We lease and service machines in hotels, and want our own delivery robot to take room-service orders from desk or kitchen to the guest's door. It rides the lifts and shares corridors with guests day and night.

1. Volume is 1,500 a year, at a works cost of 3,500 euros at most. The maker is a plastics and sheet-metal shop. Its moulds open straight, without sliding cores, and a small crew assembles by hand.
2. It carries two guests' orders at once, 15 kg in all, locked apart. One parcel is 180 wide, 230 deep and 180 mm high, the other 120 high. Half a litre of spilt drink must stay inside.
3. It fits a circle of 600 mm, stands 1,100 mm high at most and weighs no more than 70 kg empty.
4. It travels at 1 m/s on carpet and tile, and takes 8 degree ramps, 8 mm sills and 25 mm lift gaps.
5. On the level it stops from full speed within 0.5 m, also when power fails. It must notice people, table edges and stairs.
6. A door that it moves presses with 15 N at most at its free edge. Without power, staff can get both orders out and push the robot away.
7. It runs six hours on 24 V at an average of 78 W. It charges at our existing dock: two level contact bars, 44 x 10 mm, centred 80 and 101 mm above the floor, with an infrared beacon at 158 mm.
8. Guests use a touchscreen while standing. Anyone can stop the robot with one push. Its lights show from every side in a dim corridor.
9. Each hotel's own print, at least 230 x 420 mm, changes without tools.
10. One technician changes the battery, a drive wheel or the main navigation sensor in 15 minutes, without stripping the body.

The designer's answer:

**What the corridor asks**

I budget 55 kg empty. The pieces as I draw them add up to about 62 kg, so I size slopes and stops for 62 + 15 = 77 kg until one is weighed. An 8 degree ramp with 2 percent rolling loss then asks 77 x 9.81 x (0.139 + 0.020) = 120 N. On a 165 mm wheel that is 5.0 N m at each of two wheels.

**A round base that always keeps its grip**

In a lift the robot has to turn on the spot. Two driven wheels on the middle line of a round base do that without sweeping outside their own circle. Driven wheels at the rear would swing the nose out. The base is 500 mm across.

Two wheels need castors, and rigid wheels among castors hang in the air at the foot of a ramp. So each drive wheel is sprung, with 17 mm of drop and 10 mm of rise. A trailing arm is the cheap way, but it mixes braking with load: 73 N at the floor, on an arm 100 mm long with its pivot 80 mm up, shifts the tyre's load by 58 N. I use an aluminium slider on two upright 12 mm posts, which leaves the load alone. Two springs of 3.4 N/mm, squeezed 22 mm, give 150 N, and the unit's own 4.5 kg brings each tyre to about 195 N. The ramp's 120 N on 390 N of tyre load needs a friction of 0.31. At the ramp's foot the wheels hang 13 mm lower, which leaves about 107 N on each tyre and asks about 0.4.

Each wheel is a direct-drive hub motor of 6 N m rated and 14 peak, which reaches 1.2 m/s at 139 rpm. There is no reducer to wear or hum. The motor comes as a kit, and I put it in a die-cast drum and cover with two 6202 bearings. The 15 mm axle of C45 is hollow for the motor's lead. Its weakest loaded section is at the slider's face, 43.5 mm from the tyre's middle. All 77 kg on one wheel gives 33 N m there, or about 120 MPa, where C45 yields at 305 or more.

A spring-applied brake of 6 N m on each axle closes when power fails. Together they give 145 N, so 77 kg stops from 1.2 m/s in 0.38 m. A brake of 8 N m would stop it sooner, but would lift the tail. With the centre of mass at an estimated 258 mm, 145 N tips with 37 N m. At 62 kg the castors carry 220 N, 190 mm behind the leading contact, and hold 42 N m. This is why the chassis is a 15 mm steel plate and the upper frame aluminium. The estimated height may reach 285 mm at most, so it must be measured.

**Seeing without paying for sight everywhere**

A scanner on the roof misses suitcases and small children. I put it in a slot round the base, from 307 to 339.5 mm above the floor. Two scanners at opposite corners would see all round, but the cost aim rules the second one out. One unit of 270 degrees stands at the front, and everything that carries the body upward stands in its blind quarter, behind a wedge-shaped wall. The cable trunk goes up there too, so nothing crosses the beam.

That scanner sees one level plane only. Two small scanners in side pods sweep upright planes, for table edges ahead and for the floor where the tyres will run. A depth camera in the brow looks 35 degrees down. Four drop sensors under the rim are the last guard at stairs.

**Two bays in a narrow waist**

The bays lie one above the other, with both doors in front. A sliding door has nowhere to go: the doors are 342 mm wide and the waist 382. A roller shutter takes depth from the bay and collects spilt drink. So each door hangs on an upright hinge hidden in the front corner and swings 105 degrees.

A worm gearmotor behind the hinge turns each door through a crank and a link of equal arms, so door torque equals crank torque. The crank stays at least 35 degrees from the link's line, away from dead centre. The clutch slips at 3 N m, which is 3 / 0.316 = 9.5 N on the free edge, and the board reverses the door at 1 N m except while it squeezes the seal. A solenoid bolt locks each door, and a pull cable behind the rear hatch lifts it without power. A flush door gives no grip against the clutch, so each has a finger notch in its free edge, 16 mm deep and 50 high. There 3 / 0.300 = 10 N slips the clutch. The notch lies over 110 mm from the bolt, so that no finger reaches it.

A moulded liner with a loose drip tray makes each bay washable. The tray holds over 0.9 l when level and about 0.8 on the liner's slope.

**What 1,500 a year pays for**

That volume pays for moulds but not for stamping dies. Chassis, decks and frames are laser-cut, and all but the flat ones are bent. One tower serves both sides, and one bay floor and one drive deck serve both bays. Most skins are 3 mm ABS. Thermoformed skins would need their bosses and lugs glued on. Since the moulds open straight, screw lugs are either open slots or drilled afterwards, and the base splits into a front and a rear shell whose tongues interlock at the side seams.

Motor kits, brakes, castors, scanners, computers, the 10.1 inch screen and the battery are bought.

**Wiring and stopping**

The battery is 24 V and 30 Ah. Its 42 cells of 5 Ah weigh 2.9 kg and fill about half its case. One CAN bus links the battery gauge, the wheel driver, the boards and both computers. There are two stop buttons, one at the back and one on top. Each has two contacts, wired in series with the other's, and either button drops both of two relays in series, so one welded relay can't keep the drives alive. The computers stay on. A quarter-turn handle behind a small cover at the back frees both brakes by cable, and its contact keeps the drives off.

Each wheel's lead hangs in an arch that follows the slider, and most round cable holes have grommets or sleeves.

**Building and mending it**

The chassis gets its castors, posts, sliders and towers first, then the electronics deck as one group, the front base shell, the scanner level, the body deck and the rear base shell. The side frames stand on the body deck and are screwed to the ends of two cross beams. Each bay's floor, door panel and drive deck are lowered in together. Side shells, front, top, liners and back follow.

The wheels go in near the end, from below. The axle's seat is open downward, so with the plug, brake connections and two clamp screws off, the whole wheel drops out. The battery leaves through the front hatch once its front bracket is off, and the scanner drops from its deck and leaves the same way.

**Check against the brief**

1. Cost: not costed. Before release, bought units, moulds, outside castings and hand work must be priced against 3,500 euros. Shared sheet parts, a single main scanner and straight moulds serve it.
2. Load and parcels: met. At the narrow rear end, above the tray's mat, the lower bay leaves about 205 mm of width and 208 of height, and the upper 136 of height. The depth is 265. With 75 N on its feet, a liner bends the floor's 25 x 2.5 mm strip at 122 MPa at most, and 5052-H32 yields at 193. Spill: met on the level, but to be tested going down an 8 degree ramp, where the 16 mm deep tray alone keeps only about 0.2 l. A hard stop can slosh some out too. So a mat with 30 g of superabsorbent lies in each tray. It takes up 20 times that weight, or 0.6 l, and is thrown away after a spill. The test must show that it soaks fast enough when a drink tips over on the ramp itself.
3. Size: met, at 1,016 mm high with the top stop button and 544 mm across the circle that the back's raised edges sweep, as they stand 139 mm out and 234 mm behind the axis. Mass: met, at 55 kg budgeted or 62 as drawn.
4. Speed: met, 1.2 m/s, also on carpet, as 6 N m a wheel covers a rolling loss of 19 percent. Ramp: met for torque, 5.0 of 6 N m to climb and 4.3 of 6 to hold. Grip at its foot is to be tested, with a softer tyre if it slips. Sills and gaps: to be tested. A loaded robot may not climb a sill from rest, so it takes sills rolling at 0.3 m/s. Stopped against one, it must back off, which waits for the rear sensor.
5. Stopping: to be tested. Braking takes 0.38 m, which leaves the brakes only 0.1 s to close. Detection: to be tested ahead, but missed behind.
6. Door force: met for a steady press, 9.5 of 15 N at the free edge; the moving door's knock must be measured. Pushing without power: met, as 2 percent of 77 kg is 15 N once the handle frees the brakes. Opening without power: to be tested. The rear hatch's two screws need a key first. Then one hand holds the pull cable while the other opens the door by its finger notch, with 10 N.
7. Running time: met. A 20 Ah pack would last 480 Wh / 78 W = 6.2 h when new and run flat, and fall short with age. So the pack has 30 Ah: worn to 80 percent, 576 Wh / 78 W = 7.4 h. The price is a longer charge, 7.5 h at 4 A from empty. Dock: met, with 44 x 10 mm contacts at 80 and 101 mm and the receiver at 158.
8. Screen: met, 964 mm up and tilted 15 degrees to the front. Stop: met, with one push. The button at the back is out of reach from the front, so a second one stands on top, behind the screen. Lights: to be tested. From behind, little more than the glow under the skirt would show, so the back has a light strip of its own, 240 mm long, above the print.
9. Print: met, 258 x 470 mm on magnets.
10. Service time: to be tested for the battery and the scanner, but missed for a drive wheel. The robot must be raised about 130 mm to drop one, and the skirt leaves only 36 mm to reach under. It needs a lifting stand that can't let it tip or drop. Where that holds the robot and how it lifts are still to be worked out.

Weak spots as drawn:

- If the robot really weighs 55 kg, the castors hold only 28 N m against 37, and a hard stop rocks it by 1 to 2 degrees. So the first one is weighed, and steel on the chassis makes up whatever it lacks of 62 kg.
- The drop sensors alone stop it only from 0.3 m/s. At full speed it relies on the pod scanners, and slows to 0.3 m/s where they lose the floor. It is set to stop when either fails, as the drop sensors look down near the middle and can miss a stair edge that it meets aslant.
- The main scanner is blind to the rear and there is no bumper, so it reverses slowly. A rear sensor must stop it for people. Its place, its field and its cost are still to be worked out, and so is its socket, as all eight on the navigation computer are taken.
- The print pushes the back stop button down to 398 mm, where an adult has to stoop. Standing behind the robot, an adult reaches the one on top instead.
- A finger near the hinge feels more than one at the edge: 30 N at 100 mm if only the clutch acts. The clutch must be set nearer the 1.5 N m that the lower seal takes, or that side guarded, before any guest uses it.
- No finger reaches a door's bolt through the notch, but a bent wire can push it up. The lock keeps out hands, not tools. Each bolt still needs a shield.
- The door panels pass the light belt's buckle by 2.5 mm above and 1.5 mm below, so hinge sag must stay small and be worked out with the sheet's tolerances.

**Blind behind, and no stand to lift it**

The model that follows has neither the rear sensor, the lifting stand nor the bolts' shields. All three hold up its release.

design.py (build123d, millimetres) builds the pieces and their assembly, and ends with product, the parts list, where each made piece names the folder of its shop programs. Its other words: bodies: what moves as one, the first standing still; joins: how the copies of a body hold; joints: a tree, each at 0 in the pose drawn; stops: copies that meet at the end of a range; loops: pins that close a linkage; rolls: how it runs on the floor; springs: their two ends; cables: drawn only; order: each copy with the way it comes from, and how far; show: about six seconds of the product at work; along: threaded on before the wire is fixed; carries: the load of its use; yearly: how many are made in a year; spec: the ratings, loads, sizes and flows of such a product; drives: what moves each axis; tools: tool points with their payload. Part 1 of 5:

FILE: design.py
"""Hotel delivery robot: a round two-wheel chassis under a waisted body with two cargo bays."""

import math
from functools import cache

from build123d import *


# ---- stock and walls
WALL = 3  # moulded shells
SEAM = 0.3  # each shell stands this far back from a joint line
TAPE = 0.1  # adhesive film under lenses and trim
DRAFT, LEAST_DRAFT = math.tan(math.radians(1)), math.tan(math.radians(0.6))
SHEET = 2.5  # decks and frames: steel in the base and aluminium higher up, which keeps the centre of mass low
PLATE = 4  # body deck and cranks
CLEAR = {3: 3.4, 4: 4.5, 5: 5.5, 6: 6.6, 8: 9}  # clearance holes, ISO 273 medium
PILOT, BOSS = 3.2, 7.8  # for 3.9 mm thread-forming screws
NUT_HOLE = {3: 4.2, 4: 5.4, 5: 6.4, 6: 8.75}  # for press nuts; in steel sheet M3 is tapped, as long as in a nut

# ---- base skin
BASE_R, FOOT_R = 250, 238
SKIRT_Z, CREASE_Z, LIP_Z, FOOT_Z = 36, 253, 297, 356
LAP_PITCH, LAP_W, LAP_L, LAP_T = 14, 11, 6, (1.45, 1)  # tongues across the side seams, from each base shell in turn; thickness at root and tip
LAP_PLAY = (0.15, 0.8)  # in their recesses: across the wall, and round their edges
SLOT_Z = (307, 339.5)
SLOT_END_Y, SLOT_EDGE_R = 57, 3.5
WEDGE_NOSE, WEDGE_END = (35, -150), (335, 163)  # the slot's back wall, in the scanner's blind sector
STRIPE_Z, STRIPE_H, STRIPE_T, STRIPE_ANGLE = 43, 16, 0.8, 179
FRONT_HATCH = (92, 106, LIP_Z - SEAM)  # half width, bottom, top
REAR_HATCH = (143, 118, 298)
SWITCH_COVER = (50, 314, FOOT_Z - SEAM)
HATCH_GAP = 0.8
HATCH_X, HATCH_Y, HATCH_SCREW_Z, HATCH_PIN_X, HATCH_PIN_Z = 82, 220, 286, 86, 188
SCREW_CAP = (13, 0.4)
DOCK_WINDOW_Z, DOCK_WINDOW_H, DOCK_WINDOW_ANGLE = 161, 26, 27
JACK_Z, JACK_Y = 132, 249
CONTACT, CONTACT_Z, CONTACT_Y, CONTACT_PITCH = (44, 10, 4), (80, 101), 248.5, 28
CONTACT_SLEEVE, SPRING_WASHER = (3.2, 5, WALL + 1, 8), (6.2, 3.1, 0.8)  # the charging current and the screws' pull go through brass only
FLOOR_SCREWS = [(-143, -114), (143, -114)]

# ---- body skin: a superellipse at each height (z, half width, front, back, fullness)
SKIN = [
    (300, 245, 247, 245, 2.0),
    (356, FOOT_R, FOOT_R, FOOT_R, 2.0),
    (412, 226, 223, 227, 2.45),
    (468, 213, 208, 215, 3.2),
    (524, 202, 197, 206, 4.25),
    (580, 195, 191, 201, 5.3),
    (636, 191, 189, 198, 5.9),
    (692, 192, 189, 198, 6.0),
    (748, 197, 189, 199, 6.0),
    (804, 201, 189, 201, 6.0),
    (860, 204, 189, 202, 6.0),
    (916, 205, 189, 203, 6.0),
    (972, 205, 189, 203, 6.0),
    (1028, 205, 189, 203, 6.0),
]
HEAD_ROW = SKIN[-1][1:]
FRONT_Y, SEAM_X = -189, 153
RIM_Z, KINK_Y, RIM_SLOPE = 967, 85, 0.226  # the rim is level behind the kink and falls toward the doors
BELT_Z, BELT_H, BELT_T, BELT_END_X = 663, 30, 2, 158
LED_PITCH, LED_HOLE, CORNER_SLOT = 16.5, 8, (-157, 10)  # the slot lights the front corner: its end and height
BELT_RIB, BELT_RIB_X = (13.6, 1.5, 5), (56, 143)  # along both edges of the front belt: from its middle, root, depth
BADGE = [(43, 7), (13, 18)]  # a quarter of each outline
BADGE_RIM = [(53, 14), (15, 29)]
BADGE_Y, BADGE_T = -193, 1.5
BROW_Z, BROW = 892, [(13, 0), (56, -8, 5), (66, 13)]  # right halves of symmetric outlines: x, z, corner radius
BROW_T = 1.5
DOOR_X, DOOR_GAP = 171, 2
FINGER_NOTCH, FINGER_NOTCH_Z = (155, 50), (500, 725)  # in each door's free edge: its inner end and height; no finger reaches the bolt from it
DOOR_WAIST = [(DOOR_X, BELT_H / 2 + DOOR_GAP), (54, BELT_H / 2 + DOOR_GAP), (15, 31)]  # from the belt's middle
LOWER_DOOR = [(50, 373), (130, 377), (DOOR_X, 377, 6), *[(x, BELT_Z - h) for x, h in DOOR_WAIST]]  # the outer 40 mm of its lower edge are level, to swing over the shell
UPPER_DOOR = [*[(x, BELT_Z + h) for x, h in DOOR_WAIST[::-1]], (DOOR_X, 884.5, 6), (130, 885.5), (72, 899, 4), (59, 877, 7), (13, 886)]  # the outer 40 mm of its top edge are flatter, to swing under the shell
BACK_X, BACK_Z, BACK_Y, BACK_LEAN = 139, 449, 234, 0.056  # raised back: half width, foot and face at its lower edge
BACK_FACE = 1.3  # its face is this many walls thick, for the sheet's recess
BACK_SHEET, BACK_SHEET_Z, NAIL_NOTCH = (258, 470, 1), 708, (12, 2.1)
BACK_VENT, BACK_VENT_D = (144, 210, 468), 2.5
BACK_LIGHT, BACK_LIGHT_Z, BACK_LIGHT_LEAD = (240, 10, 2), 955, 80  # above the print, half sunk into the panel; its lead's place
STOP_PAD, STOP_EDGE_R, STOP_Z, STOP_SEAT_Y = (88, 72, 18), 6, 398, 219
STOP_TRAVEL, STOP_OVERTRAVEL = 4, 1  # the pad's rim lands on the pocket's floor while the switch still has room to go
STOP_BOSS_Z, STOP_INSERT, STOP_STEM = 6.5, (6, 8), (12, 8, 7)  # the stem: diameter, length in the switch's neck, stud
STOP_PIN, STOP_PIN_X, STOP_PIN_SEAT, STOP_GUIDE = (5, 50), 28, 8, (5.3, 32)  # bore and length: at a friction of 0.25 the pad runs free up to 60 mm off its middle

# ---- top
CAP_EDGE = 8
CROWN_Z, CROWN_SLOPE, CROWN_X, CROWN_Y = 990, 0.265, 134, (-126, 166)
PANEL, PANEL_Y = (252, 200, 1), -19
SCREEN, SCREEN_CASE, SCREEN_Y = (217, 136), (226, 146, 7), -14  # 10.1 inch
TOP_STOP_Y, TOP_STOP_H = 126, 26
GRILLE, GRILLE_HOLES, GRILLE_PITCH = (153, 123), (5, 5), 7.5
SPEAKER, SPEAKER_Z = (50, 16), 970
RIM_RIB, RIM_RIB_LEAD = (9, 1.3, 9), (1.5, 3)  # depth, thickness at the tip and reach below the rim; lead-in
BACK_RIB_X, SIDE_RIB_Y = (35, 100), (-80, 80, 110)

# ---- side pods
POD_ROOT, POD_TIP = (190, 66, 779), (249, 49, 789)  # x, half width, bottom
POD_SPLIT_X, POD_SLOT_Z, POD_SKEW, POD_WALL = 218, 863, 0.3, 2.5
POD_SHOULDER, POD_PITCH = (246, 878), 56  # its edge at y = 0, and its slope in degrees
POD_CHIN = (240, 785)
POD_LENS, POD_LENS_UP = (88, 21, 1), 35
POD_SCANNER_Z, POD_SCANNER_SEAT, POD_SCANNER_Y = 830, 203, 27
POD_SCREWS = [(y, POD_SHOULDER[1] + 1 + POD_SKEW * y) for y in (-26, 26)]

# ---- chassis
CHASSIS_Z, CHASSIS_R, CHASSIS_T = 64, 243, 15
CHASSIS_TOP = CHASSIS_Z + CHASSIS_T
MID_Z, MID_X = 202.5, 162
MID_TOP = MID_Z + SHEET
LONG_POST, SHORT_POST = 90, 50
SCAN_Z = MID_TOP + LONG_POST
SCAN_TOP = SCAN_Z + SHEET
DECK_Z, DECK_R = SCAN_TOP + SHORT_POST, 232
DECK_TOP = DECK_Z + PLATE
FRONT_POSTS, REAR_POSTS = [(0, -125)], [(-100, 180), (100, 180)]
POST_X, BEAM_Y = 110, (-48, 82)  # the body stands on two cross beams, and their four posts on the towers' webs
BEAM, BEAM_THREAD = (20, 25), 16
RISER_Y, RISER_SCREWS = 215, [(-50, 197), (50, 197)]
MAIN_SWITCH, COVER_Z, COVER_PEG_X, PEG_HOLE, MAGNET = (22, 326), 330, 42, 3.8, (6, 3)
BRAKE_RELEASE, BRAKE_RELEASE_D = (-22, 326), 16
RELEASE_PULLS = [(122, 186), (-122, 186)]  # of the lower and the upper latch, behind the rear hatch
TOWER_X, TOWER_L, TOWER_FOOT_X, HEAD_HOLE = 100, 190, 77, 12
TOWER_FEET = [(87, y) for y in (-80, -40, 40, 80)]
TOWER_HEADS = [(POST_X, side * y) for side in (1, -1) for y in BEAM_Y]  # two take posts and two screws, so one tower serves both sides
LUG_SEAT, LUG_HOLE = 8, 6.2
SKIRT_LUGS = [(100, 208), (205, 106)]
SKIRT_WASHER, SKIRT_GAP = (16, 6, 5.5), 4  # the base shells hang by their upper lugs; sponge takes up coat and tolerance at the lower ones
LUG_SLEEVE = (4.3, 6, WALL + 1, 12)  # bore, shank, length, flange: the screws tighten on steel, and each lug is shut round its sleeve
SKIRT_SLEEVE = (*LUG_SLEEVE[:2], LUG_SLEEVE[2] + SKIRT_GAP, LUG_SLEEVE[3])
SKIRT_LUG_Z = CHASSIS_Z - SKIRT_GAP - WALL
MID_LUGS = [(148, 176)]
DECK_LUGS = [(75, 208), (180, 126)]
COLLAR_SCREWS = [(-115, -165), (115, -165), (-212, -30), (212, -30)]
COLLAR_HOLE = 5  # wide enough for the scatter of the moulding's shrinkage
SILL_LUGS, SILL_SPACER = [(70, 198)], 10
GROMMETS, GROMMET_HOLE = [(-87, -3), (87, -3), (-112, 140), (112, 140), (-140, 140), (140, 140)], 20
BATTERY, BATTERY_Z, BATTERY_PLAY = (150, 220, 88), 107, 1.5  # it lies above the sill of the front hatch
RAIL_X, RAIL_LIP, RAIL_SCREWS = 50, 18, [(38, -80), (38, 80)]
BRACKET_W, BRACKET_EAR, BRACKET_SCREW = 70, 24, (85, BATTERY_Z + BATTERY[2] / 2)
BATTERY_PAD, PAD_GAP = (60, 60, 6), 4.3
DRIVER, DRIVER_Y = (150, 96, 32), -64
COMPUTER, COMPUTER_Y = (150, 96, 52), 54  # a finger passes between it and the latch of the body's plug
POWER_BOARD, POWER_BOARD_Y = (180, 90), 164
POWER_PLUGS = {"battery": (78, 14), "wheels": (78, -16), "dock": (20, 39), "jack": (-34, 39), "switch": (-36, 27), "release": (-56, 39), "body": (28, -39.5),
               "scanner": (4, -39), "computer": (-12, -39), "stop": (-30, -39), "driver": (-47, -39), "pack": (-61, -39), "floor lights": (-72, -39),
               "left brake": (-83, 12), "right brake": (-83, -4)}
BOARD_T, BOARD_LIFT, BOARD_EDGE, BOARD_CORNER = 2, 8, 5, 2
SCANNER, SCANNER_Y, SCANNER_EARS = 62, -199, 41
DROP_SENSOR, DROP_EARS = (62, 223), 16
DROP_EYE, DROP_FACE, DROP_TILT = (9, 32), (18, 9), 25  # its face lies wholly below the skirt: ahead of the screws and over the floor; width and height
FLOOR_LIGHTS = [(-141, -181, -38), (141, -181, 38), (0, 200, 0)]  # x, y, angle
FLOOR_LEADS = [(-100, -178), (100, -178), (-48, 200)]

# ---- running gear
CASTORS = [(0, -206), (-160, -122), (160, -122), (-112, 168), (112, 168)]
CASTOR_D, CASTOR_W, CASTOR_TRAIL, CASTOR_PLATE, CASTOR_HOLES = 50, 20, 16, (60, 60, 2), 48
WHEEL_D, WHEEL_W, WHEEL_X = 165, 45, 205  # 6.5 inch hub motors
AXLE_Z = WHEEL_D / 2
AXLE_D, AXLE_FLAT, AXLE_BORE, AXLE_END, STATOR_SEAT, STATOR_FLAT = 15, 6, 7.5, -77, 20, 9
DRUM_D, DRUM_BORE, DRUM_Z, DRUM_WALL = 132, 124, (-19, 25), 4
FLANGE_D, FLANGE_T, CAST_STOCK = 146, 6, 0.4
HUB_BEARING, HUB_BEARING_Z, BOSS_D = (15, 35, 11), (-20, 9), 44  # 6202
HUB_SCREW_R, COVER_T, SPIGOT_L = 69, 4, 2
ROTOR_BORE, ROTOR_Z, STATOR_Z = 112, (-12, 16), (-10, 14)
END_TURNS, MANDREL_HOLE = 4, 16
BRAKE_D, BRAKE_Z, BRAKE_DISC, BRAKE_SQUARE = 90, (-43, -25), (76, -29.5, -27), (34, 8)  # the square boss on the hub cover: across flats, height
BRAKE_LEVER, BRAKE_STOP_X = (70, 3), 32  # hand release: reach and thickness of its lever, and the stops for its cable's sheath
WHEEL_PLUG = (12, 20)
SLIDE_X, SLIDE_TRAVEL = 146, (-17, 10)  # the wheel drops 17 mm, to keep its grip at the foot of a 10 degree ramp, and rises 10
SLIDER, SLIDER_Z, STEM_W = (32, 116, 60), 100, 46  # it runs straight up and down, so driving and braking leave the tyre's load as it is
SEAT_MOUTH = 16  # with the clamp off, wheel, brake and axle drop out through the chassis
GUIDE_D, GUIDE_Y, GUIDE_SPIGOT, GUIDE_THREAD = 12, 42, (10, 10), 14
GUIDE_WASHER = (17, 6.4, 3)  # it spans the spigot's hole
BALL_BUSH, BALL_BUSH_SEAT = (21, 57), 21.03  # LM12LUU
CLAMP, CLAMP_PITCH, CLAMP_GAP, CLAMP_LIFT, CLAMP_THREAD = (30, STEM_W, 10), 32, 0.3, 0.03, 14
SPRING_D, SPRING_WIRE, SPRING_COILS, SPRING_FREE = 22, 2.2, 9, 62  # two to a wheel, 3.4 N/mm each: with its own weight 195 N on each tyre, and 79 at full droop
SLIDER_TOP, GUIDE_TOP = SLIDER_Z + SLIDER[2], MID_Z - SHEET
SPRING_L = GUIDE_TOP - SLIDER_TOP
DROOP_T, BUMP_L = SLIDER_Z + SLIDE_TRAVEL[0] - CHASSIS_TOP, SPRING_L - SLIDE_TRAVEL[1]

# ---- body frame
FRAME_X, FRAME_Y, FRAME_TOP = 172, (-135, 150), 890
SHELF_X = FRAME_X - SHEET
FRAME_FEET = [(186, -85), (186, 0), (186, 85)]
JAMB_X, JAMB_Y = 129.5, FRAME_Y[0] - SHEET
SHELL_LEVELS, SHELL_BOSS_Y, SHELL_PEG_SLOT = (480, 740, 835), 110, (14, 8.4)
FRONT_LUG_X, REAR_LUG_X = 160, 146
FLOOR_Z = (388, 694)  # top of each bay's floor plate; the doors' panels pass under and over the belt's buckle, also with the bays loaded
DRIVE_Z = (641, 875)  # underside of each bay's drive deck
SHELF_Y, SHELF_FLANGE, SHELF_SCREW_Y, SHELF_SCREW_Z = (-175, 145), 24, (-115, 120), 15
TAB_X, TAB_Y, TAB_RISE = (21, 126), -180, BELT_Z - DRIVE_Z[0]
BELT_SCREW_X, BROW_SCREW_X, HEADER_END_X = 28, 50, 120
BELT_END, BELT_END_BOSS, BELT_INSERT = (120, BELT_Z - 8.5), 7, 3
LIGHT_RAIL, RAIL_KNEE_X, RAIL_WING, RAIL_ANGLE = (250, 25, 2), 128, (52, 12), 45  # its wings carry the lights round the front corners
RAIL_Y = TAB_Y - LIGHT_RAIL[2]
FRONT_LIGHT, FRONT_LIGHT_X, BADGE_LIGHT = (8, 1.5), 48, (36, 8, 1.5)
SIDE_LIGHT, SIDE_LIGHT_Y, LIGHT_LEAD = (270, 10, 2), 5, (75, 45)
REAR_SCREWS = [(x, z) for x in (-140, 140) for z in (420, 665, 860)]
LINER_X, LINER_Y, LINER_LIFT, LINER_HEAD, LINER_WALL = 128, (-148.5, 138), 7, 18, 2.5
LINER_SCREW_X, LINER_SCREW_IN = 100, 35
LINER_FEET, FOOT = [(-45, 22), (45, 22)], (20, 10)
SEAL_T, SEAL_W = 9, 8  # soft open-cell foam of 2.5 kPa, squeezed to 6.5: 1.5 N m on the lower door
TRAY, TRAY_Y, TRAY_FLARE, TRAY_WALL = (247, 276, 18), -143, (13, 4), 2  # it holds 0.9 l
TRAY_MAT = (196, 246, 3)  # on a ramp the tray alone keeps 0.2 l
TRUNK_Y, CABLE_CLIPS = 166, [(45, 425), (45, 616), (64, 712), (64, 860)]
BACK_SCREWS = [(120, 506, 70), (120, 845, 50)]  # x, z, spacer
CAP_SCREWS = [(100, -103, 50), (100, 69, 95)]  # x, y, spacer

# ---- doors and their drives
HINGE = (-145, -170)
DOOR_SWING = 105
DOOR_PANEL_Y, DOOR_PANEL_T, DOOR_DROP, DOOR_SCREW_X, DOOR_SCREW_Z = -155, 2, 9, 112, ((495, 600), (725, 835))
BRACE, BRACE_AT, BRACE_VENT = (40, 15, 2, 0.5), (72, -168), 7  # a closed tube between the panel's flanges: 75 N at the free corner twists it 3 mm
CRANK_L, LINK_L, LINK_ANGLE, CRANK_TAIL = 45, 120, 40, 24  # a parallelogram: the door turns as the crank does
LINK_STOP, LINK_STOP_R = (60, 36), 3  # it stops a door that is pushed past its swing, before the skin meets the side shell
DOOR_PIN = (HINGE[0] + CRANK_L, HINGE[1])
MOTOR = (HINGE[0] + LINK_L * math.cos(math.radians(LINK_ANGLE)), HINGE[1] + LINK_L * math.sin(math.radians(LINK_ANGLE)))
CRANK_PIN = (MOTOR[0] + CRANK_L, MOTOR[1])
GEARBOX, GEARBOX_SCREWS = (40, 58, 33), [(x, y) for x in (-15, 15) for y in (-13, 35)]
SHAFT_D, SHAFT_FLATS = 8, 6
TAIL_ANGLE, SENSOR_SCREW_R = 150, 34
SENSOR_ANGLES = (TAIL_ANGLE, TAIL_ANGLE - DOOR_SWING)
PIN_D, PIN_HOLE, SHORT_GRIP, LONG_GRIP, PIN_GROOVE = 6, 6.1, 6.7, 8.7, (5, 0.75)
STUD_THREAD, STUD_RELIEF, STUD_COLLAR, STUD_JOURNAL = (6, 11), (4.5, 1.6), (12, 7.3), 6  # diameter, length
PIN_BUSH = (6, 8, 4, 12)  # bore, seat, length, flange
LATCH, LATCH_STROKE, LATCH_EARS = (105, -166), 6, 16
STRIKE, STRIKE_D = (LATCH[0], LATCH[1] - 1), 9  # the bolt drops in from 0.5 short of shut to 2.5 beyond
DOOR_BOARD, DOOR_BOARD_AT = (90, 64), (52, -40)
DOOR_PLUGS = {"bus in": (-14, 26), "bus out": (12, 26), "shut": (-39, 14), "open": (-39, 0), "motor": (-39, -15), "latch": (26, -26),
              "right light": (39, 12), "left light": (39, -2)}
CAMERA, CAMERA_NOSE, CAMERA_EARS = (40, 18, 10), (32, 6, 8), 27
CAMERA_LENS, CAMERA_TILT = (0, -186, 900.5), 35  # it sees the floor from 0.3 m before the skirt
CAMERA_SCREWS = [(-14, -133), (14, -133)]  # their tips stand outside the sweep of the crank's pin
TABLET, TABLET_AT = (120, 70, 24), (10, 85)


# ================================================================ shapes that many pieces use
def slab(x=(-400, 400), y=(-400, 400), z=(0, 1100)):
    return Solid.make_box(x[1] - x[0], y[1] - y[0], z[1] - z[0], Plane((x[0], y[0], z[0])))


def outline(points):
    """A flat face through corners (x, y), or (x, y, radius) where they are rounded."""
    corners, edges, ends = [Vector(*p[:2]) for p in points], [], []
    for k, (point, at) in enumerate(zip(points, corners)):
        if len(point) < 3:
            ends.append((at, at))
            continue
        back, on = (corners[k - 1] - at).normalized(), (corners[(k + 1) % len(corners)] - at).normalized()
        half = math.radians(back.get_angle(on)) / 2
        ends.append((at + back * (point[2] / math.tan(half)), at + on * (point[2] / math.tan(half))))
        edges.append(Edge.make_three_point_arc(ends[-1][0], at + (back + on).normalized() * (point[2] / math.sin(half) - point[2]), ends[-1][1]))
    edges += [Edge.make_line(a[1], b[0]) for a, b in zip(ends, ends[1:] + ends[:1]) if (a[1] - b[0]).length > 1e-6]
    face = Face(Wire(edges))
    return face if face.normal_at().Z > 0 else -face


def oblong(x, y, r):
    return outline([(x[0], y[0], r), (x[1], y[0], r), (x[1], y[1], r), (x[0], y[1], r)])


def mirrored(half):
    """A whole outline from its right half."""
    return half + [(-p[0], *p[1:]) for p in half[::-1]]


def both_sides(points):
    return [(side * p[0], *p[1:]) for side in (-1, 1) for p in points]


def grid(size, at=(0, 0), inset=0):
    return [(at[0] + i * (size[0] / 2 - inset), at[1] + j * (size[1] / 2 - inset)) for i in (-1, 1) for j in (-1, 1)]


def along_x(face, start, end):
    """A face drawn in (y, z), run from x = start to end."""
    return Solid.extrude(Plane.YZ.offset(start) * face, (end - start, 0, 0))


def along_y(face, start, end):
    """A face drawn in (x, z), run from y = start to end."""
    return Solid.extrude(Plane.XZ.offset(-start) * face, (0, end - start, 0))


def along_z(face, start, end):
    return Solid.extrude(Plane.XY.offset(start) * face, (0, 0, end - start))


def rod(at, way, d, length):
    return Solid.make_cylinder(d / 2, length, Plane(at, z_dir=way))


def boss(at, way, d, length=60):
    """A drafted boss whose free end lies at the point, growing along way into its wall."""
    return Solid.make_cone(d / 2, d / 2 + length * DRAFT, length, Plane(at, z_dir=way))


def turned(profile):
    """A half section (r, z) turned about z."""
    return Solid.revolve(Plane.XZ * outline(profile), 360, Axis.Z)


def holes(points, d, z=(-10, 20)):
    return [rod((*p[:2], z[0]), (0, 0, 1), d, z[1] - z[0]) for p in points]


def well_boss(at, way, thread):
    return boss(at, way, 2 * thread + 5)


def well_bore(at, way, thread):
    """The counterbore and hole of a well, whose screw bears one wall above the seat."""
    return [boss(Vector(at) + Vector(way) * WALL, way, 2 * thread + 0.6), rod(Vector(at) - Vector(way), way, CLEAR[thread], WALL + 2)]


def insert_hole(at, way, d=3, length=4):
    """For a heat-set insert."""
    r, depth = (d + 1) / 2, length + 1.2
    return Solid.make_cone(r, r - depth * LEAST_DRAFT, depth, Plane(at, z_dir=way))


def screw_boss(at, way):
    return boss(at, way, BOSS)


def screw_pilot(at, way, depth):
    return Solid.make_cone(PILOT / 2, PILOT / 2 - (depth + 1) * LEAST_DRAFT, depth + 1, Plane(Vector(at) - Vector(way), z_dir=way))


def flange(at, out, up, width, height, t=SHEET):
    """A right-angled bend of radius t and its leg. at: the middle of the leg's outer face, level with the sheet's outer face."""
    section = outline([(-2 * t, 0), (0, 0, 2 * t), (0, height), (-t, height), (-t, t, t), (-2 * t, t)])
    across = Vector(out).cross(Vector(up))
    return Solid.extrude(Plane(Vector(at) - across * (width / 2), out, across) * section, across * width)


def window(x, y, r=12, z=(-10, 20)):
    return along_z(oblong(x, y, r), *z)


# ================================================================ the skin
def drum(inset=0.0):
    """The base's outer body, or what lies inset inside it."""
    lean = (BASE_R - FOOT_R) / (FOOT_Z - CREASE_Z)
    return turned([(0, 0), (BASE_R - inset, 0), (BASE_R - inset, CREASE_Z), (FOOT_R - inset - 40 * lean, FOOT_Z + 40), (0, FOOT_Z + 40)])


def drum_radius(z):
    """Above the crease."""
    return FOOT_R + (FOOT_Z - z) * (BASE_R - FOOT_R) / (FOOT_Z - CREASE_Z)


def skin_point(angle, half, front, back, fullness, inset=0.0):
    c, s = math.cos(angle), math.sin(angle)
    depth = back if s > 0 else front
    r = (abs(c / half) ** fullness + abs(s / depth) ** fullness) ** (-1 / fullness)
    normal = Vector(math.copysign(abs(r * c / half) ** (fullness - 1) / half, c), math.copysign(abs(r * s / depth) ** (fullness - 1) / depth, s)).normalized()
    return Vector(r * c, r * s) - normal * inset


def section(z, row, inset=0.0):
    points = [skin_point(math.radians(90 + 7.5 * k), *row, inset) + Vector(0, 0, z) for k in range(48)]
    return Wire([Edge.make_spline(points, periodic=True, parameters=list(range(49)))])


@cache
def skin(inset=0.0):
    """The body's outer shape, or what lies inset inside it."""
    return Solid.make_loft([section(row[0], row[1:], inset) for row in SKIN])


def under_rim(lift=0.0):
    top = RIM_Z + lift
    return along_x(outline([(-400, 0), (400, 0), (400, top), (KINK_Y, top), (-400, top - (400 + KINK_Y) * RIM_SLOPE)]), -400, 400)


def door_outline(half, grow=0.0):
    face = outline(mirrored(half))
    return Face(face.outer_wire().offset_2d(grow, kind=Kind.INTERSECTION)) if grow else face


def door_openings():
    return [along_y(door_outline(half, DOOR_GAP), -300, -125) for half in (LOWER_DOOR, UPPER_DOOR)]


def lozenge(quarter, z=0.0):
    return outline(mirrored([(x, z - h) for x, h in quarter[::-1]] + [(x, z + h) for x, h in quarter]))


# ================================================================ base shells
def hatch_outline(size, top_r=0, grow=0.0):
    half, bottom, top = size[0] + grow, size[1] - grow, size[2] + (grow if top_r else 10 * grow)
    return outline(mirrored([(half, bottom, 9 + grow), (half, top, top_r + grow) if top_r else (half, top)]))


def lug(seat=LUG_SEAT, slotted=True):
    """A foot that reaches from a wall at +y to a screw at the origin, drafted on every face; it bears as far out as seat."""
    slot = [(-2.4, -8), (-2.25, 2.25, 2.2), (2.25, 2.25, 2.2), (2.4, -8)] if slotted else []
    plan = [(-11, 80), (-10, -8), *slot, (10, -8), (11, 80)]
    tip, root = (WALL / 2 + LEAST_DRAFT * (y - seat + LUG_SEAT / 2) for y in (-10, 82))
    return along_z(outline(plan), -5, 5) & along_x(outline([(-10, -tip), (82, -root), (82, root), (-10, tip)]), -20, 20)


def lugs(points, z, side, slotted=False):
    """They reach in from the front (-1) or rear (1) wall to screws at (x, side * y)."""
    return [Pos(x, side * y, z + WALL / 2) * Rot(Z=90 - 90 * side) * lug(slotted=slotted) for x, y in both_sides(points)]


def lug_notches(points, *sides):
    """What a deck gives up for the lugs' roots."""
    return [window((x - 12, x + 12), sorted((side * (y + LUG_SEAT), side * 300)), 2) for side in sides for x, y in both_sides(points)]


def lug_holes(side):
    """Where the front (-1) or rear (1) shell is drilled: a point on each lug's open face, and the way in."""
    upper, z = (MID_LUGS, MID_TOP) if side < 0 else (DECK_LUGS, DECK_TOP)
    return [((x, side * y, SKIRT_LUG_Z), (0, 0, 1)) for x, y in both_sides(SKIRT_LUGS)] + [((x, side * y, z + WALL), (0, 0, -1)) for x, y in both_sides(upper)]


def laps(side, play=(0, 0)):
    """The tongues of the front (-1) or rear (1) shell. They lie behind the other's skin, so that both span each wheel as one arch."""
    across, around = play

    def ring(y, inner, t, width):
        x = (BASE_R - WALL + inner - around, BASE_R - WALL + t + across)
        return Plane.XZ.offset(side * y) * outline([(x[0], -width / 2), (x[1], -width / 2), (x[1], width / 2), (x[0], width / 2)]).outer_wire()

    width = LAP_W + 2 * around
    tongue = Solid.make_loft([ring(-SEAM, 0, LAP_T[0], width), ring(LAP_L + around, LAP_L * LEAST_DRAFT, LAP_T[1], width - 1)], ruled=True)
    levels = range(SKIRT_Z + LAP_PITCH // 2, CREASE_Z, LAP_PITCH)[side > 0::2]
    return [Pos(Z=z) * Rot(Y=turn) * tongue for z in levels for turn in (0, 180)]


def lap_recesses(side):
    return laps(-side, LAP_PLAY)


def drilled_shell(moulding, side):
    with BuildPart() as shell:
        add(moulding)
        add([rod(Vector(at) - Vector(way), way, LUG_HOLE, WALL + 2) for at, way in lug_holes(side)], mode=Mode.SUBTRACT)
    return shell.part


def front_moulding():
    with BuildPart() as shell:
        add(drum())
        add(slab(y=(-400, -SEAM), z=(SKIRT_Z, LIP_Z - SEAM)), mode=Mode.INTERSECT)
        add(drum(WALL).cut(*lugs(SKIRT_LUGS, SKIRT_LUG_Z, -1), *lugs(MID_LUGS, MID_TOP, -1)), mode=Mode.SUBTRACT)
        add(along_y(hatch_outline(FRONT_HATCH, grow=HATCH_GAP), -300, -100), mode=Mode.SUBTRACT)
        add(laps(-1))
        add(lap_recesses(-1), mode=Mode.SUBTRACT)
    return shell.part


def make_front_shell():
    return drilled_shell(front_moulding(), -1)


def contact_screws():
    return [(x, CONTACT_Y - WALL, z) for z in CONTACT_Z for x in (-CONTACT_PITCH / 2, CONTACT_PITCH / 2)]


def slot_ends():
    low, high = SLOT_Z
    return along_x(outline([(-5, low), (SLOT_END_Y, low + 1, 12), (SLOT_END_Y, high - 1, 12), (-5, high)]), -300, 300)


def rear_moulding():
    half_length, half_height = CONTACT[0] / 2 + SEAM, CONTACT[1] / 2 + SEAM
    pads = [boss(at, (0, 1, 0), 10) for at in contact_screws()]
    with BuildPart() as shell:
        add(drum())
        add(slab(y=(SEAM, 400), z=(SKIRT_Z, FOOT_Z - SEAM)), mode=Mode.INTERSECT)
        add(drum(WALL).cut(*lugs(SKIRT_LUGS, SKIRT_LUG_Z, 1), *lugs(DECK_LUGS, DECK_TOP, 1), *pads), mode=Mode.SUBTRACT)
        add(along_y(hatch_outline(REAR_HATCH, 9, HATCH_GAP), 100, 300), mode=Mode.SUBTRACT)
        add(along_y(hatch_outline(SWITCH_COVER, grow=HATCH_GAP), 100, 300), mode=Mode.SUBTRACT)
        add(slot_ends(), mode=Mode.SUBTRACT)
        add(laps(1))
        add(lap_recesses(1), mode=Mode.SUBTRACT)
        add([slab((-half_length, half_length), (CONTACT_Y, 300), (z - half_height, z + half_height)) for z in CONTACT_Z], mode=Mode.SUBTRACT)
        add([rod(at, (0, 1, 0), CONTACT_SLEEVE[1] + 0.3, 10) for at in contact_screws()], mode=Mode.SUBTRACT)
    return shell.part


def make_rear_shell():
    return drilled_shell(rear_moulding(), 1)


def hatch_wells(side):
    return [((x, side * HATCH_Y, HATCH_SCREW_Z), (0, side, 0), 4) for x in (-HATCH_X, HATCH_X)]


def peg(tip, way):
    return Solid.make_cone(1.6, 2, 32, Plane(tip, z_dir=way))


def hatch_pins(side):
    """Two tapered pegs that find the holes of the middle deck's flange; their shoulders take a push on the hatch."""
    way, places = (0, side, 0), (-HATCH_PIN_X, HATCH_PIN_X)
    return [peg((x, side * (HATCH_Y - 7), HATCH_PIN_Z), way).fuse(boss((x, side * (HATCH_Y + 0.2), HATCH_PIN_Z), way, 5.6)) for x in places]


def make_front_hatch():
    with BuildPart() as hatch:
        add(drum())
        add(along_y(hatch_outline(FRONT_HATCH), -300, -100), mode=Mode.INTERSECT)
        add(drum(WALL).cut(*[well_boss(*w) for w in hatch_wells(-1)], *hatch_pins(-1)), mode=Mode.SUBTRACT)
        add([b for w in hatch_wells(-1) for b in well_bore(*w)], mode=Mode.SUBTRACT)
    return hatch.part


def make_rear_hatch():
    with BuildPart() as hatch:
        add(drum())
        add(along_y(hatch_outline(REAR_HATCH, 9), 100, 300), mode=Mode.INTERSECT)
        jack_pad = boss((0, JACK_Y - WALL, JACK_Z), (0, 1, 0), 18)
        add(drum(WALL).cut(*[well_boss(*w) for w in hatch_wells(1)], *hatch_pins(1), jack_pad), mode=Mode.SUBTRACT)
        add([b for w in hatch_wells(1) for b in well_bore(*w)], mode=Mode.SUBTRACT)
        add([boss((0, JACK_Y, JACK_Z), (0, 1, 0), 16), rod((0, 240, JACK_Z), (0, 1, 0), 8.2, 20)], mode=Mode.SUBTRACT)
        add(along_y(oblong((-48, 48), (DOCK_WINDOW_Z - 7, DOCK_WINDOW_Z + 7), 3), 230, 300), mode=Mode.SUBTRACT)  # behind the dock window
    return hatch.part


def make_switch_cover():
    """It is pulled off by the notch in its lower edge; two pegs and a magnet hold it on the riser."""
    seat = (0, RISER_Y, COVER_Z)
    pegs = [peg((x, RISER_Y - 5, COVER_Z), (0, 1, 0)) for x in (-COVER_PEG_X, COVER_PEG_X)]
    with BuildPart() as cover:
        add(drum())
        add(along_y(hatch_outline(SWITCH_COVER), 100, 300), mode=Mode.INTERSECT)
        add(drum(WALL).cut(boss(seat, (0, 1, 0), MAGNET[0] + 3), *pegs), mode=Mode.SUBTRACT)
        add([rod(seat, (0, 1, 0), MAGNET[0] + 0.1, MAGNET[1]), boss((0, FOOT_R, COVER_Z), (0, -1, 0), MAGNET[0] - 1.6, FOOT_R - RISER_Y)], mode=Mode.SUBTRACT)
        add(along_y(oblong((-30, 30), (SWITCH_COVER[1] - 10, SWITCH_COVER[1] + 4), 4), 200, 300), mode=Mode.SUBTRACT)
    return cover.part


def trim_band(height, angle):
    with BuildPart() as band:
        with BuildSketch(Plane.XZ.rotated((0, 0, -angle / 2))):
            with Locations((BASE_R + TAPE, 0)):
                Rectangle(STRIPE_T, height, align=(Align.MIN, Align.MIN))
        revolve(axis=Axis.Z, revolution_arc=angle)
    return band.part


def make_rub_strip():
    return trim_band(STRIPE_H, STRIPE_ANGLE)


def make_dock_window():
    return trim_band(DOCK_WINDOW_H, DOCK_WINDOW_ANGLE)


def wedge(inset):
    nose, end = (WEDGE_NOSE[0] - 0.42 * inset, WEDGE_NOSE[1] + inset, 20 - inset), (WEDGE_END[0], WEDGE_END[1] + 1.44 * inset)
    return outline(mirrored([nose, end, (end[0], 300)]))


def wedge_wall(foot, head):
    low, high = SLOT_Z[0] - 20, SLOT_Z[1] - SEAM
    return Solid.make_loft([Pos(Z=low) * wedge(foot).outer_wire(), Pos(Z=high) * wedge(head).outer_wire()], ruled=True)


FLOOR_WELLS = [((x, y, SCAN_TOP), (0, 0, 1), 4) for x, y in FLOOR_SCREWS]


def make_slot_floor():
    low, top = LIP_Z + SEAM, SLOT_Z[0]
    with BuildPart() as floor:
        add(turned([(0, low), (drum_radius(low), low), (drum_radius(top), top, SLOT_EDGE_R), (0, top)]) & slab(y=(-400, -SEAM)))
        add((drum(WALL) & slab(z=(0, top - WALL))).cut(*[well_boss(*w) for w in FLOOR_WELLS]), mode=Mode.SUBTRACT)
        add(slab(z=(0, SCAN_TOP)) & drum(WALL), mode=Mode.SUBTRACT)
        add(drum(WALL + SEAM) & slab(y=(-10, 400), z=(top - WALL, top)))
        add(drum(WALL + SEAM) & slab(z=(top - 1, 400)) & wedge_wall(-0.3, 0.4))
        add(wedge_wall(3.2, 2.5), mode=Mode.SUBTRACT)
        add([b for w in FLOOR_WELLS for b in well_bore(*w)], mode=Mode.SUBTRACT)
        half = SCANNER / 2 + 1
        add(window((-half, half), (SCANNER_Y - half, SCANNER_Y + half), 3, (top - 10, top + 10)), mode=Mode.SUBTRACT)
    return floor.part


COLLAR_WELLS = [((x, y, DECK_Z), (0, 0, -1), 4) for x, y in COLLAR_SCREWS]


def make_collar():
    under, top = SLOT_Z[1], FOOT_Z - SEAM
    with BuildPart() as collar:
        add(turned([(0, under), (drum_radius(under), under, SLOT_EDGE_R), (drum_radius(top), top), (0, top)]) & slab(y=(-400, -SEAM)))
        add(boss((0, 0, under + WALL), (0, 0, 1), 2 * DECK_R + 7.6).cut(*[well_boss(*w) for w in COLLAR_WELLS]), mode=Mode.SUBTRACT)
        add(rod((0, 0, under), (0, 0, 1), 2 * DECK_R + 7, WALL) & slab(y=(-10, 400)))
        add(along_z(wedge(6), 300, 400), mode=Mode.SUBTRACT)
        add([b for w in COLLAR_WELLS for b in well_bore(*w)] + holes(COLLAR_SCREWS, COLLAR_HOLE, (under, top)), mode=Mode.SUBTRACT)
    return collar.part


# ================================================================ body shells
def pod(inset=0.0):
    """The right pod's outer body, or what lies inset inside it."""
    def shield(x, half, bottom):
        half, bottom = half - inset, bottom + inset
        return Plane.YZ.offset(x) * outline([(-half, bottom, half - 2), (half, bottom, half - 2), (half + 6, 1000), (-half - 6, 1000)]).outer_wire()

    pitch = math.radians(POD_PITCH)
    x, z = POD_SHOULDER[0] - inset, POD_SHOULDER[1] - inset * math.tan(math.radians(45) - pitch / 2)
    lean = (POD_SHOULDER[0] - POD_CHIN[0]) / (POD_SHOULDER[1] - POD_CHIN[1])
    side = outline([(x - 160 * lean, z - 160), (x, z, 14 - inset), (x - 70, z + 70 * math.tan(pitch)), (x - 70, z - 160)])
    roof = Solid.extrude(Pos(0, -100, -100 * POD_SKEW) * (Plane.XZ * side), (0, 200, 200 * POD_SKEW))
    return Solid.make_loft([shield(*POD_ROOT), shield(*POD_TIP)], ruled=True) & roof


def plinth(inset=0.0):
    return pod(inset) & slab(x=(0, POD_SPLIT_X - inset)) & under_rim(-1 - inset)


def belt_band(grow=0.0):
    return slab(z=(BELT_Z - BELT_H / 2 - grow, BELT_Z + BELT_H / 2 + grow))


def shell_reach(y, z):
    """How far the side of the skin stands from the middle at that place."""
    low, high = next((a, b) for a, b in zip(SKIN, SKIN[1:]) if a[0] <= z < b[0])
    half, front, back, fullness = (u + (v - u) * (z - low[0]) / (high[0] - low[0]) for u, v in zip(low[1:], high[1:]))
    return half * (1 - abs(y / (back if y > 0 else front)) ** fullness) ** (1 / fullness)


def shell_depth(x, z):
    """How far the front of the skin stands from the middle at that place."""
    low, high = next((a, b) for a, b in zip(SKIN, SKIN[1:]) if a[0] <= z < b[0])
    half, front, _, fullness = (u + (v - u) * (z - low[0]) / (high[0] - low[0]) for u, v in zip(low[1:], high[1:]))
    return front * (1 - abs(x / half) ** fullness) ** (1 / fullness)


POD_SCANNER_SCREWS = [(POD_SCANNER_SEAT, y, POD_SCANNER_Z) for y in (-POD_SCANNER_Y, POD_SCANNER_Y)]


SHELL_PEGS = [(y, SHELL_LEVELS[-1]) for y in (-SHELL_BOSS_Y, SHELL_BOSS_Y)]
SHELL_BOSSES = [(SHELF_X - 3 if (y, z) in SHELL_PEGS else FRAME_X, y, z) for y in (-SHELL_BOSS_Y, SHELL_BOSS_Y) for z in SHELL_LEVELS]


def side_lugs():
    """The short ones lie on the jamb and place the shell; the long ones behind the frame flex to suit it."""
    seats = ((FRONT_LUG_X, JAMB_Y - WALL / 2), (REAR_LUG_X, FRAME_Y[1] + WALL / 2))
    return [Plane((x, y, z), (0, 0, 1), (0, 1, 0)) * lug(FRAME_X - 2 * SHEET - x) for x, y in seats for z in SHELL_LEVELS]


@cache
def make_right_shell():
    """It hangs in the side frame by its two upper bosses, and the other four bear on the frame."""
    bosses = [screw_boss(at, (1, 0, 0)) for at in SHELL_BOSSES + POD_SCANNER_SCREWS]
    with BuildPart() as shell:
        add(skin() & (slab(x=(SEAM_X + SEAM, 400), z=(FOOT_Z + SEAM, 1100)) & under_rim()).cut(*door_openings()))
        add(plinth())
        add(skin(WALL).fuse(plinth(WALL)).cut(*bosses), mode=Mode.SUBTRACT)
        add([foot & skin(WALL / 2) for foot in side_lugs()])
        add(belt_band().cut(skin(BELT_T / 2 + TAPE)), mode=Mode.SUBTRACT)  # groove of the belt lens
        add([rod((175, k * LED_PITCH, BELT_Z), (1, 0, 0), LED_HOLE, 40) for k in range(-9, 10)], mode=Mode.SUBTRACT)
        add(along_x(oblong((-200, CORNER_SLOT[0]), (BELT_Z - CORNER_SLOT[1] / 2, BELT_Z + CORNER_SLOT[1] / 2), 3), 140, 200), mode=Mode.SUBTRACT)
        add([screw_pilot((x, y, z), (1, 0, 0), shell_reach(y, z) - x - 4) for x, y, z in SHELL_BOSSES], mode=Mode.SUBTRACT)
        add([screw_pilot(at, (1, 0, 0), POD_SPLIT_X - POD_SCANNER_SEAT - 2.5) for at in POD_SCANNER_SCREWS], mode=Mode.SUBTRACT)
        add([rod((210, y, z), (1, 0, 0), CLEAR[4], 20) for y, z in POD_SCREWS], mode=Mode.SUBTRACT)
        add([rod((210, 0, POD_SCANNER_Z), (1, 0, 0), 36, 20), rod((210, 0, 880), (1, 0, 0), 9, 20)], mode=Mode.SUBTRACT)  # scanner head, lamp lead
    return shell.part


def other_hand(part):
    with BuildPart() as twin:
        add(part)
        mirror(about=Plane.YZ, mode=Mode.REPLACE)
    return twin.part


def make_left_shell():
    return other_hand(make_right_shell())


def pod_lens_plane():
    pitch = math.radians(POD_PITCH)
    up, across = Vector(-math.cos(pitch), 0, math.sin(pitch)), Vector(0, 1, POD_SKEW)
    return Plane(Vector(POD_SHOULDER[0], 0, POD_SHOULDER[1]) + up * POD_LENS_UP, across, across.cross(up))


def pod_lens_outline(inset=0.0):
    x, y = POD_LENS[0] / 2 - inset, POD_LENS[1] / 2 - inset
    return outline([(-x - 2, -y, 1.5), (x - 2, -y, 1.5), (x + 2, y, 1.5), (-x + 2, y, 1.5)])


def pod_slot():
    """The way out for the pod scanner's beam: to the front, below and behind."""
    top, lean = POD_SLOT_Z, (POD_SHOULDER[0] - POD_CHIN[0]) / (POD_SHOULDER[1] - POD_CHIN[1])
    x = POD_SHOULDER[0] - 6
    return along_y(outline([(200, 760), (x - 118 * lean, 760), (x - 15 * lean, top - 0.7, 4), (200, top)]), -100, 100)


@cache
def make_right_hood():
    bosses = [screw_boss((POD_SPLIT_X, y, z), (1, 0, 0)) for y, z in POD_SCREWS]
    ceiling = along_y(outline([(200, POD_SLOT_Z + 0.4), (260, POD_SLOT_Z - 0.4), (260, POD_SLOT_Z + 2.4), (200, POD_SLOT_Z + 1.6)]), -100, 100)
    with BuildPart() as hood:
        add(pod() & slab(x=(POD_SPLIT_X, 400)))
        add(pod(POD_WALL).cut(*bosses, ceiling), mode=Mode.SUBTRACT)
        add(pod_slot(), mode=Mode.SUBTRACT)
        add([screw_pilot((POD_SPLIT_X, y, z), (1, 0, 0), 22) for y, z in POD_SCREWS], mode=Mode.SUBTRACT)
        add(Solid.extrude(Pos(X=2) * (pod_lens_plane() * pod_lens_outline(4)), (-6, 0, 0)), mode=Mode.SUBTRACT)
    return hood.part


def make_left_hood():
    return other_hand(make_right_hood())


def make_pod_lens():
    with BuildPart() as lens:
        extrude(pod_lens_outline(), POD_LENS[2])
    return lens.part


@cache
def make_right_belt():
    with BuildPart() as lens:
        add(skin(-BELT_T / 2) & belt_band(-SEAM))
        add(slab(x=(DOOR_X + DOOR_GAP, 400), y=(-400, 0)).fuse(slab(x=(BELT_END_X, 400), y=(0, 400))).clean(), mode=Mode.INTERSECT)
        add(skin(BELT_T / 2), mode=Mode.SUBTRACT)
    return lens.part


def make_left_belt():
    return other_hand(make_right_belt())


BELT_WELLS = [((x, RAIL_Y, BELT_Z), (0, -1, 0), 3) for x in (-BELT_SCREW_X, BELT_SCREW_X)]
BELT_ENDS = [(x, RAIL_Y, z) for x, z in both_sides([BELT_END])]


def buckle(inset=0.0):
    """The raised rim round the badge."""
    foot = Plane.XZ.offset(-FRONT_Y - 1) * lozenge([(x - 2 * inset, h - 2 * inset) for x, h in BADGE_RIM], BELT_Z).outer_wire()
    head = Plane.XZ.offset(-BADGE_Y - inset) * lozenge([(x + 2 - inset / 2, h + 2 - inset / 2) for x, h in BADGE], BELT_Z).outer_wire()
    return Solid.make_loft([foot, head], ruled=True)


def belt_ribs():
    (rise, root, depth), (start, end), run = BELT_RIB, BELT_RIB_X, 20
    ends = [Plane.XZ.offset(-FRONT_Y - y) * Face.make_rect(end - start - 2 * y * DRAFT, root - 2 * y * LEAST_DRAFT).outer_wire() for y in (0, run)]
    blade = Solid.make_loft(ends, ruled=True)
    return [(Pos(x, 0, BELT_Z + z) * blade & skin()).cut(skin(BELT_T / 2 + depth)) for x, z in grid((start + end, 2 * rise))]


def make_front_belt():
    """Each wing is a channel, screwed at the buckle and near its end; its tip is taped to the side shell."""
    reach, half = DOOR_X + DOOR_GAP - SEAM, BELT_H / 2 - SEAM
    with BuildPart() as lens:
        add(skin(-BELT_T / 2) & along_y(lozenge([(reach, half), (BADGE_RIM[0][0] + 0.5, half), (BADGE_RIM[1][0], BADGE_RIM[1][1] + 0.5)], BELT_Z), -300, -100))
        add(skin(BELT_T / 2), mode=Mode.SUBTRACT)
        add(buckle() & slab(y=(-400, FRONT_Y)))
        add(along_y(lozenge(BADGE, BELT_Z), BADGE_Y + 2.5, TAB_Y), mode=Mode.SUBTRACT)
        add([well_boss(*w) & slab(y=(BADGE_Y + 1, 0)) for w in BELT_WELLS])
        add(belt_ribs() + [boss(at, (0, -1, 0), BELT_END_BOSS, 10) & skin() for at in BELT_ENDS])
        add([b for w in BELT_WELLS for b in well_bore(*w)] + [insert_hole(at, (0, -1, 0), length=BELT_INSERT) for at in BELT_ENDS], mode=Mode.SUBTRACT)
    return lens.part


def rail_run(out):
    """The right half of the light rail in plan, that far before its back: the knee with its radius, and the wing's end."""
    turn = math.radians(RAIL_ANGLE)
    end = Vector(RAIL_KNEE_X, TAB_Y) + Vector(RAIL_WING[0], -out).rotate(Axis.Z, RAIL_ANGLE)
    return [(RAIL_KNEE_X + out * math.tan(turn / 2), TAB_Y - out, LIGHT_RAIL[2] + out), (end.X, end.Y)]

def make_light_rail():
    """The belt's four screws clamp it to the tabs of the lower drive deck."""
    (length, height, t), wing = LIGHT_RAIL, RAIL_WING[1]
    front, back = (mirrored(rail_run(out)[::-1]) for out in (t, 0))
    with BuildPart() as rail:
        add(along_z(outline(front + back[::-1]), -wing / 2, wing / 2))
        add(along_y(oblong((-length / 2, length / 2), (-height / 2, height / 2), 2), RAIL_Y, TAB_Y))
        add([rod((x, RAIL_Y, z - BELT_Z), (0, 1, 0), CLEAR[3], t) for x, _, z in BELT_ENDS + [well[0] for well in BELT_WELLS]], mode=Mode.SUBTRACT)
        add([rod((x, RAIL_Y, 0), (0, 1, 0), LEAD_HOLE, t) for x in (-LIGHT_LEAD[0], 0, LIGHT_LEAD[0])], mode=Mode.SUBTRACT)
    return rail.part


def make_front_light():
    """It sticks on the rail, from the buckle to the wing's end."""
    (width, t), rail = FRONT_LIGHT, LIGHT_RAIL[2]
    front, back = ([(FRONT_LIGHT_X, TAB_Y - out), *rail_run(out)] for out in (rail + t, rail))
    with BuildPart() as strip:
        add(along_z(outline(front + back[::-1]), -width / 2, width / 2))
    return strip.part


def make_badge():
    with BuildPart() as badge:
        extrude(lozenge(BADGE), BADGE_T)
    return badge.part


def make_brow():
    """Black to the eye, and clear to the camera's infrared."""
    with BuildPart() as brow:
        extrude(outline(mirrored(BROW)), BROW_T)
    return brow.part


HEADER_WELLS = [((x, TAB_Y, DRIVE_Z[1] + TAB_RISE), (0, -1, 0), 3) for x in (-BROW_SCREW_X, BROW_SCREW_X)]
HEADER_ENDS = [(x, TAB_Y, DRIVE_Z[1] + TAB_RISE) for x in (-HEADER_END_X, HEADER_END_X)]
BROW_Y = FRONT_Y + 1


def front_strip(low, high):
    return (slab((-SEAM_X + SEAM, SEAM_X - SEAM), (-400, -100), (low, high)) & under_rim()).cut(*door_openings())


def make_header():
    with BuildPart() as header:
        add(skin() & front_strip(800, 1000))
        add(skin(WALL).cut(*[well_boss(*w) for w in HEADER_WELLS], *[boss(at, (0, -1, 0), 7.5) for at in HEADER_ENDS]), mode=Mode.SUBTRACT)
        seat = [(p[0] + SEAM, BROW_Z + p[1] - SEAM, *p[2:]) for p in BROW[:2]] + [(BROW[2][0] + 2.3, BROW_Z + BROW[2][1] + 4)]
        add(along_y(outline(mirrored(seat)), -300, BROW_Y), mode=Mode.SUBTRACT)
        add([b for w in HEADER_WELLS for b in well_bore(*w)] + [insert_hole(at, (0, -1, 0)) for at in HEADER_ENDS], mode=Mode.SUBTRACT)
        add(along_y(oblong((-18, 18), (BROW_Z + 2, BROW_Z + 30), 3), -300, -100), mode=Mode.SUBTRACT)  # the camera's view
    return header.part


def make_sill():
    with BuildPart() as sill:
        add(skin() & front_strip(FOOT_Z + SEAM, 500))
        add(skin(WALL).cut(*lugs(SILL_LUGS, DECK_TOP + SILL_SPACER, -1, slotted=True)), mode=Mode.SUBTRACT)
    return sill.part


def door_screws(bay):
    return [(x, z) for x in (-DOOR_SCREW_X, DOOR_SCREW_X) for z in DOOR_SCREW_Z[bay]]


def door_skin(bay):
    seat = DOOR_PANEL_Y - DOOR_PANEL_T
    with BuildPart() as door:
        add(skin() & along_y(door_outline((LOWER_DOOR, UPPER_DOOR)[bay]), -300, -100))
        add(skin(WALL).cut(*[screw_boss((x, seat, z), (0, -1, 0)) for x, z in door_screws(bay)]), mode=Mode.SUBTRACT)
        add([screw_pilot((x, seat, z), (0, -1, 0), shell_depth(x, z) + seat - 3.5) for x, z in door_screws(bay)], mode=Mode.SUBTRACT)
        notch_z = [FINGER_NOTCH_Z[bay] + way * FINGER_NOTCH[1] / 2 for way in (-1, 1)]
        add(along_y(oblong((FINGER_NOTCH[0], DOOR_X + 20), notch_z, 8), -300, -100), mode=Mode.SUBTRACT)
    return door.part


def make_lower_door():
    return door_skin(0)


def make_upper_door():
    return door_skin(1)


def back_plane():
    """The face of the raised back, which leans out toward its foot."""
    return Plane((0, BACK_Y, BACK_Z), (-1, 0, 0), (0, 1, BACK_LEAN))


def raised_back(inset=0.0):
    face = back_plane().offset(-BACK_FACE * inset) * oblong((-BACK_X + inset, BACK_X - inset), (inset, 600), 8 - inset).outer_wire()
    root = back_plane().offset(-60) * oblong((-BACK_X - 12 + inset, BACK_X + 12 - inset), (inset - 8, 600), 12 - inset).outer_wire()
    return Solid.make_loft([root, face], ruled=True)


def stop_outline(grow=0.0):
    x, z = STOP_PAD[0] / 2 + grow, STOP_PAD[1] / 2 + grow
    return outline(mirrored([(x, -z, 8 + grow), (x - 2, z, 22 + grow)]))


def stop_pocket(grow=0.0):
    wires = [Pos(0, y, STOP_Z) * (Plane.XZ * stop_outline(1 + grow + extra)).outer_wire() for y, extra in ((STOP_SEAT_Y - grow, 0), (STOP_SEAT_Y + 40, 0.7))]
    return Solid.make_loft(wires, ruled=True)


REAR_FRAME_Y = FRAME_Y[1] + SHEET
BACK_WELLS = [((x, REAR_FRAME_Y + spacer, z), (0, 1, 0), 4) for x, z, spacer in both_sides(BACK_SCREWS)]
STOP_GUIDES = [(x, STOP_SEAT_Y - STOP_GUIDE[1], STOP_Z) for x in (-STOP_PIN_X, STOP_PIN_X)]


@cache
def back_moulding():
    width, height, thickness = BACK_SHEET
    with BuildPart() as panel:
        add(skin().fuse(raised_back()))
        add(slab((-SEAM_X + SEAM, SEAM_X - SEAM), (100, 400), (FOOT_Z + SEAM, RIM_Z)), mode=Mode.INTERSECT)
        add(skin(WALL).fuse(raised_back(WALL)).cut(stop_pocket(WALL), *[well_boss(*w) for w in BACK_WELLS]), mode=Mode.SUBTRACT)
        add([stop_pocket(), rod((0, 200, STOP_Z), (0, 1, 0), 22.3, 30)], mode=Mode.SUBTRACT)  # 22 mm panel hole, IEC 60947-5-1
        add([boss(at, (0, 1, 0), STOP_GUIDE[0] + 3.2, STOP_GUIDE[1] - 1) for at in STOP_GUIDES])
        add([Solid.make_cone(2.4, 2, STOP_GUIDE[1] - WALL, Plane(at, z_dir=(0, 1, 0))) for at in STOP_GUIDES], mode=Mode.SUBTRACT)  # cored for the drill
        with BuildSketch(back_plane().offset(-thickness)):
            with Locations((0, BACK_SHEET_Z - BACK_Z)):
                RectangleRounded(width + 2, height + 2, 5)
        extrude(amount=5, mode=Mode.SUBTRACT)
        with BuildSketch(back_plane().offset(-BACK_LIGHT[2] / 2)):
            with Locations((0, BACK_LIGHT_Z - BACK_Z)):
                RectangleRounded(BACK_LIGHT[0] + 1, BACK_LIGHT[1] + 1, 1)
        extrude(amount=5, mode=Mode.SUBTRACT)
        add(rod((BACK_LIGHT_LEAD, 190, BACK_LIGHT_Z), (0, 1, 0), 4, 20), mode=Mode.SUBTRACT)  # the light's lead
        d, depth = NAIL_NOTCH
        notch = Solid.make_cone(d / 2 - 1, d / 2 + 1, 2 * depth, Plane.XY.offset(-depth))
        add([back_plane() * Pos(x, BACK_SHEET_Z - BACK_Z) * notch for x in (-width / 2, width / 2)], mode=Mode.SUBTRACT)
        add([b for w in BACK_WELLS for b in well_bore(*w)], mode=Mode.SUBTRACT)
    return panel.part


def make_back_panel():
    x, y, z = BACK_VENT
    with BuildPart() as panel:
        add(back_moulding())
        add([rod((side * (x + 3), y, z), (-side, 0, 0), BACK_VENT_D, 9) for side in (-1, 1)], mode=Mode.SUBTRACT)
        add([rod(at, (0, 1, 0), *STOP_GUIDE) for at in STOP_GUIDES], mode=Mode.SUBTRACT)
    return panel.part


def make_back_sheet():
    """Four magnets hold it in its recess, on the heads of the back panel's screws."""
    with BuildPart() as sheet:
        with BuildSketch():
            RectangleRounded(*BACK_SHEET[:2], 4)
        extrude(amount=BACK_SHEET[2])
    return sheet.part


def stop_dome(inset=0.0):
    dome = Solid.make_loft([stop_outline(-inset).outer_wire(), Pos(Z=STOP_PAD[2] - inset) * stop_outline(-inset - 1).outer_wire()], ruled=True)
    return dome.fillet(STOP_EDGE_R - inset, dome.edges().group_by(Axis.Z)[-1])


STOP_PINS, STOP_PIN_HOLE = [(x, 0, STOP_BOSS_Z) for x in (-STOP_PIN_X, STOP_PIN_X)], STOP_PIN[0] + 0.05
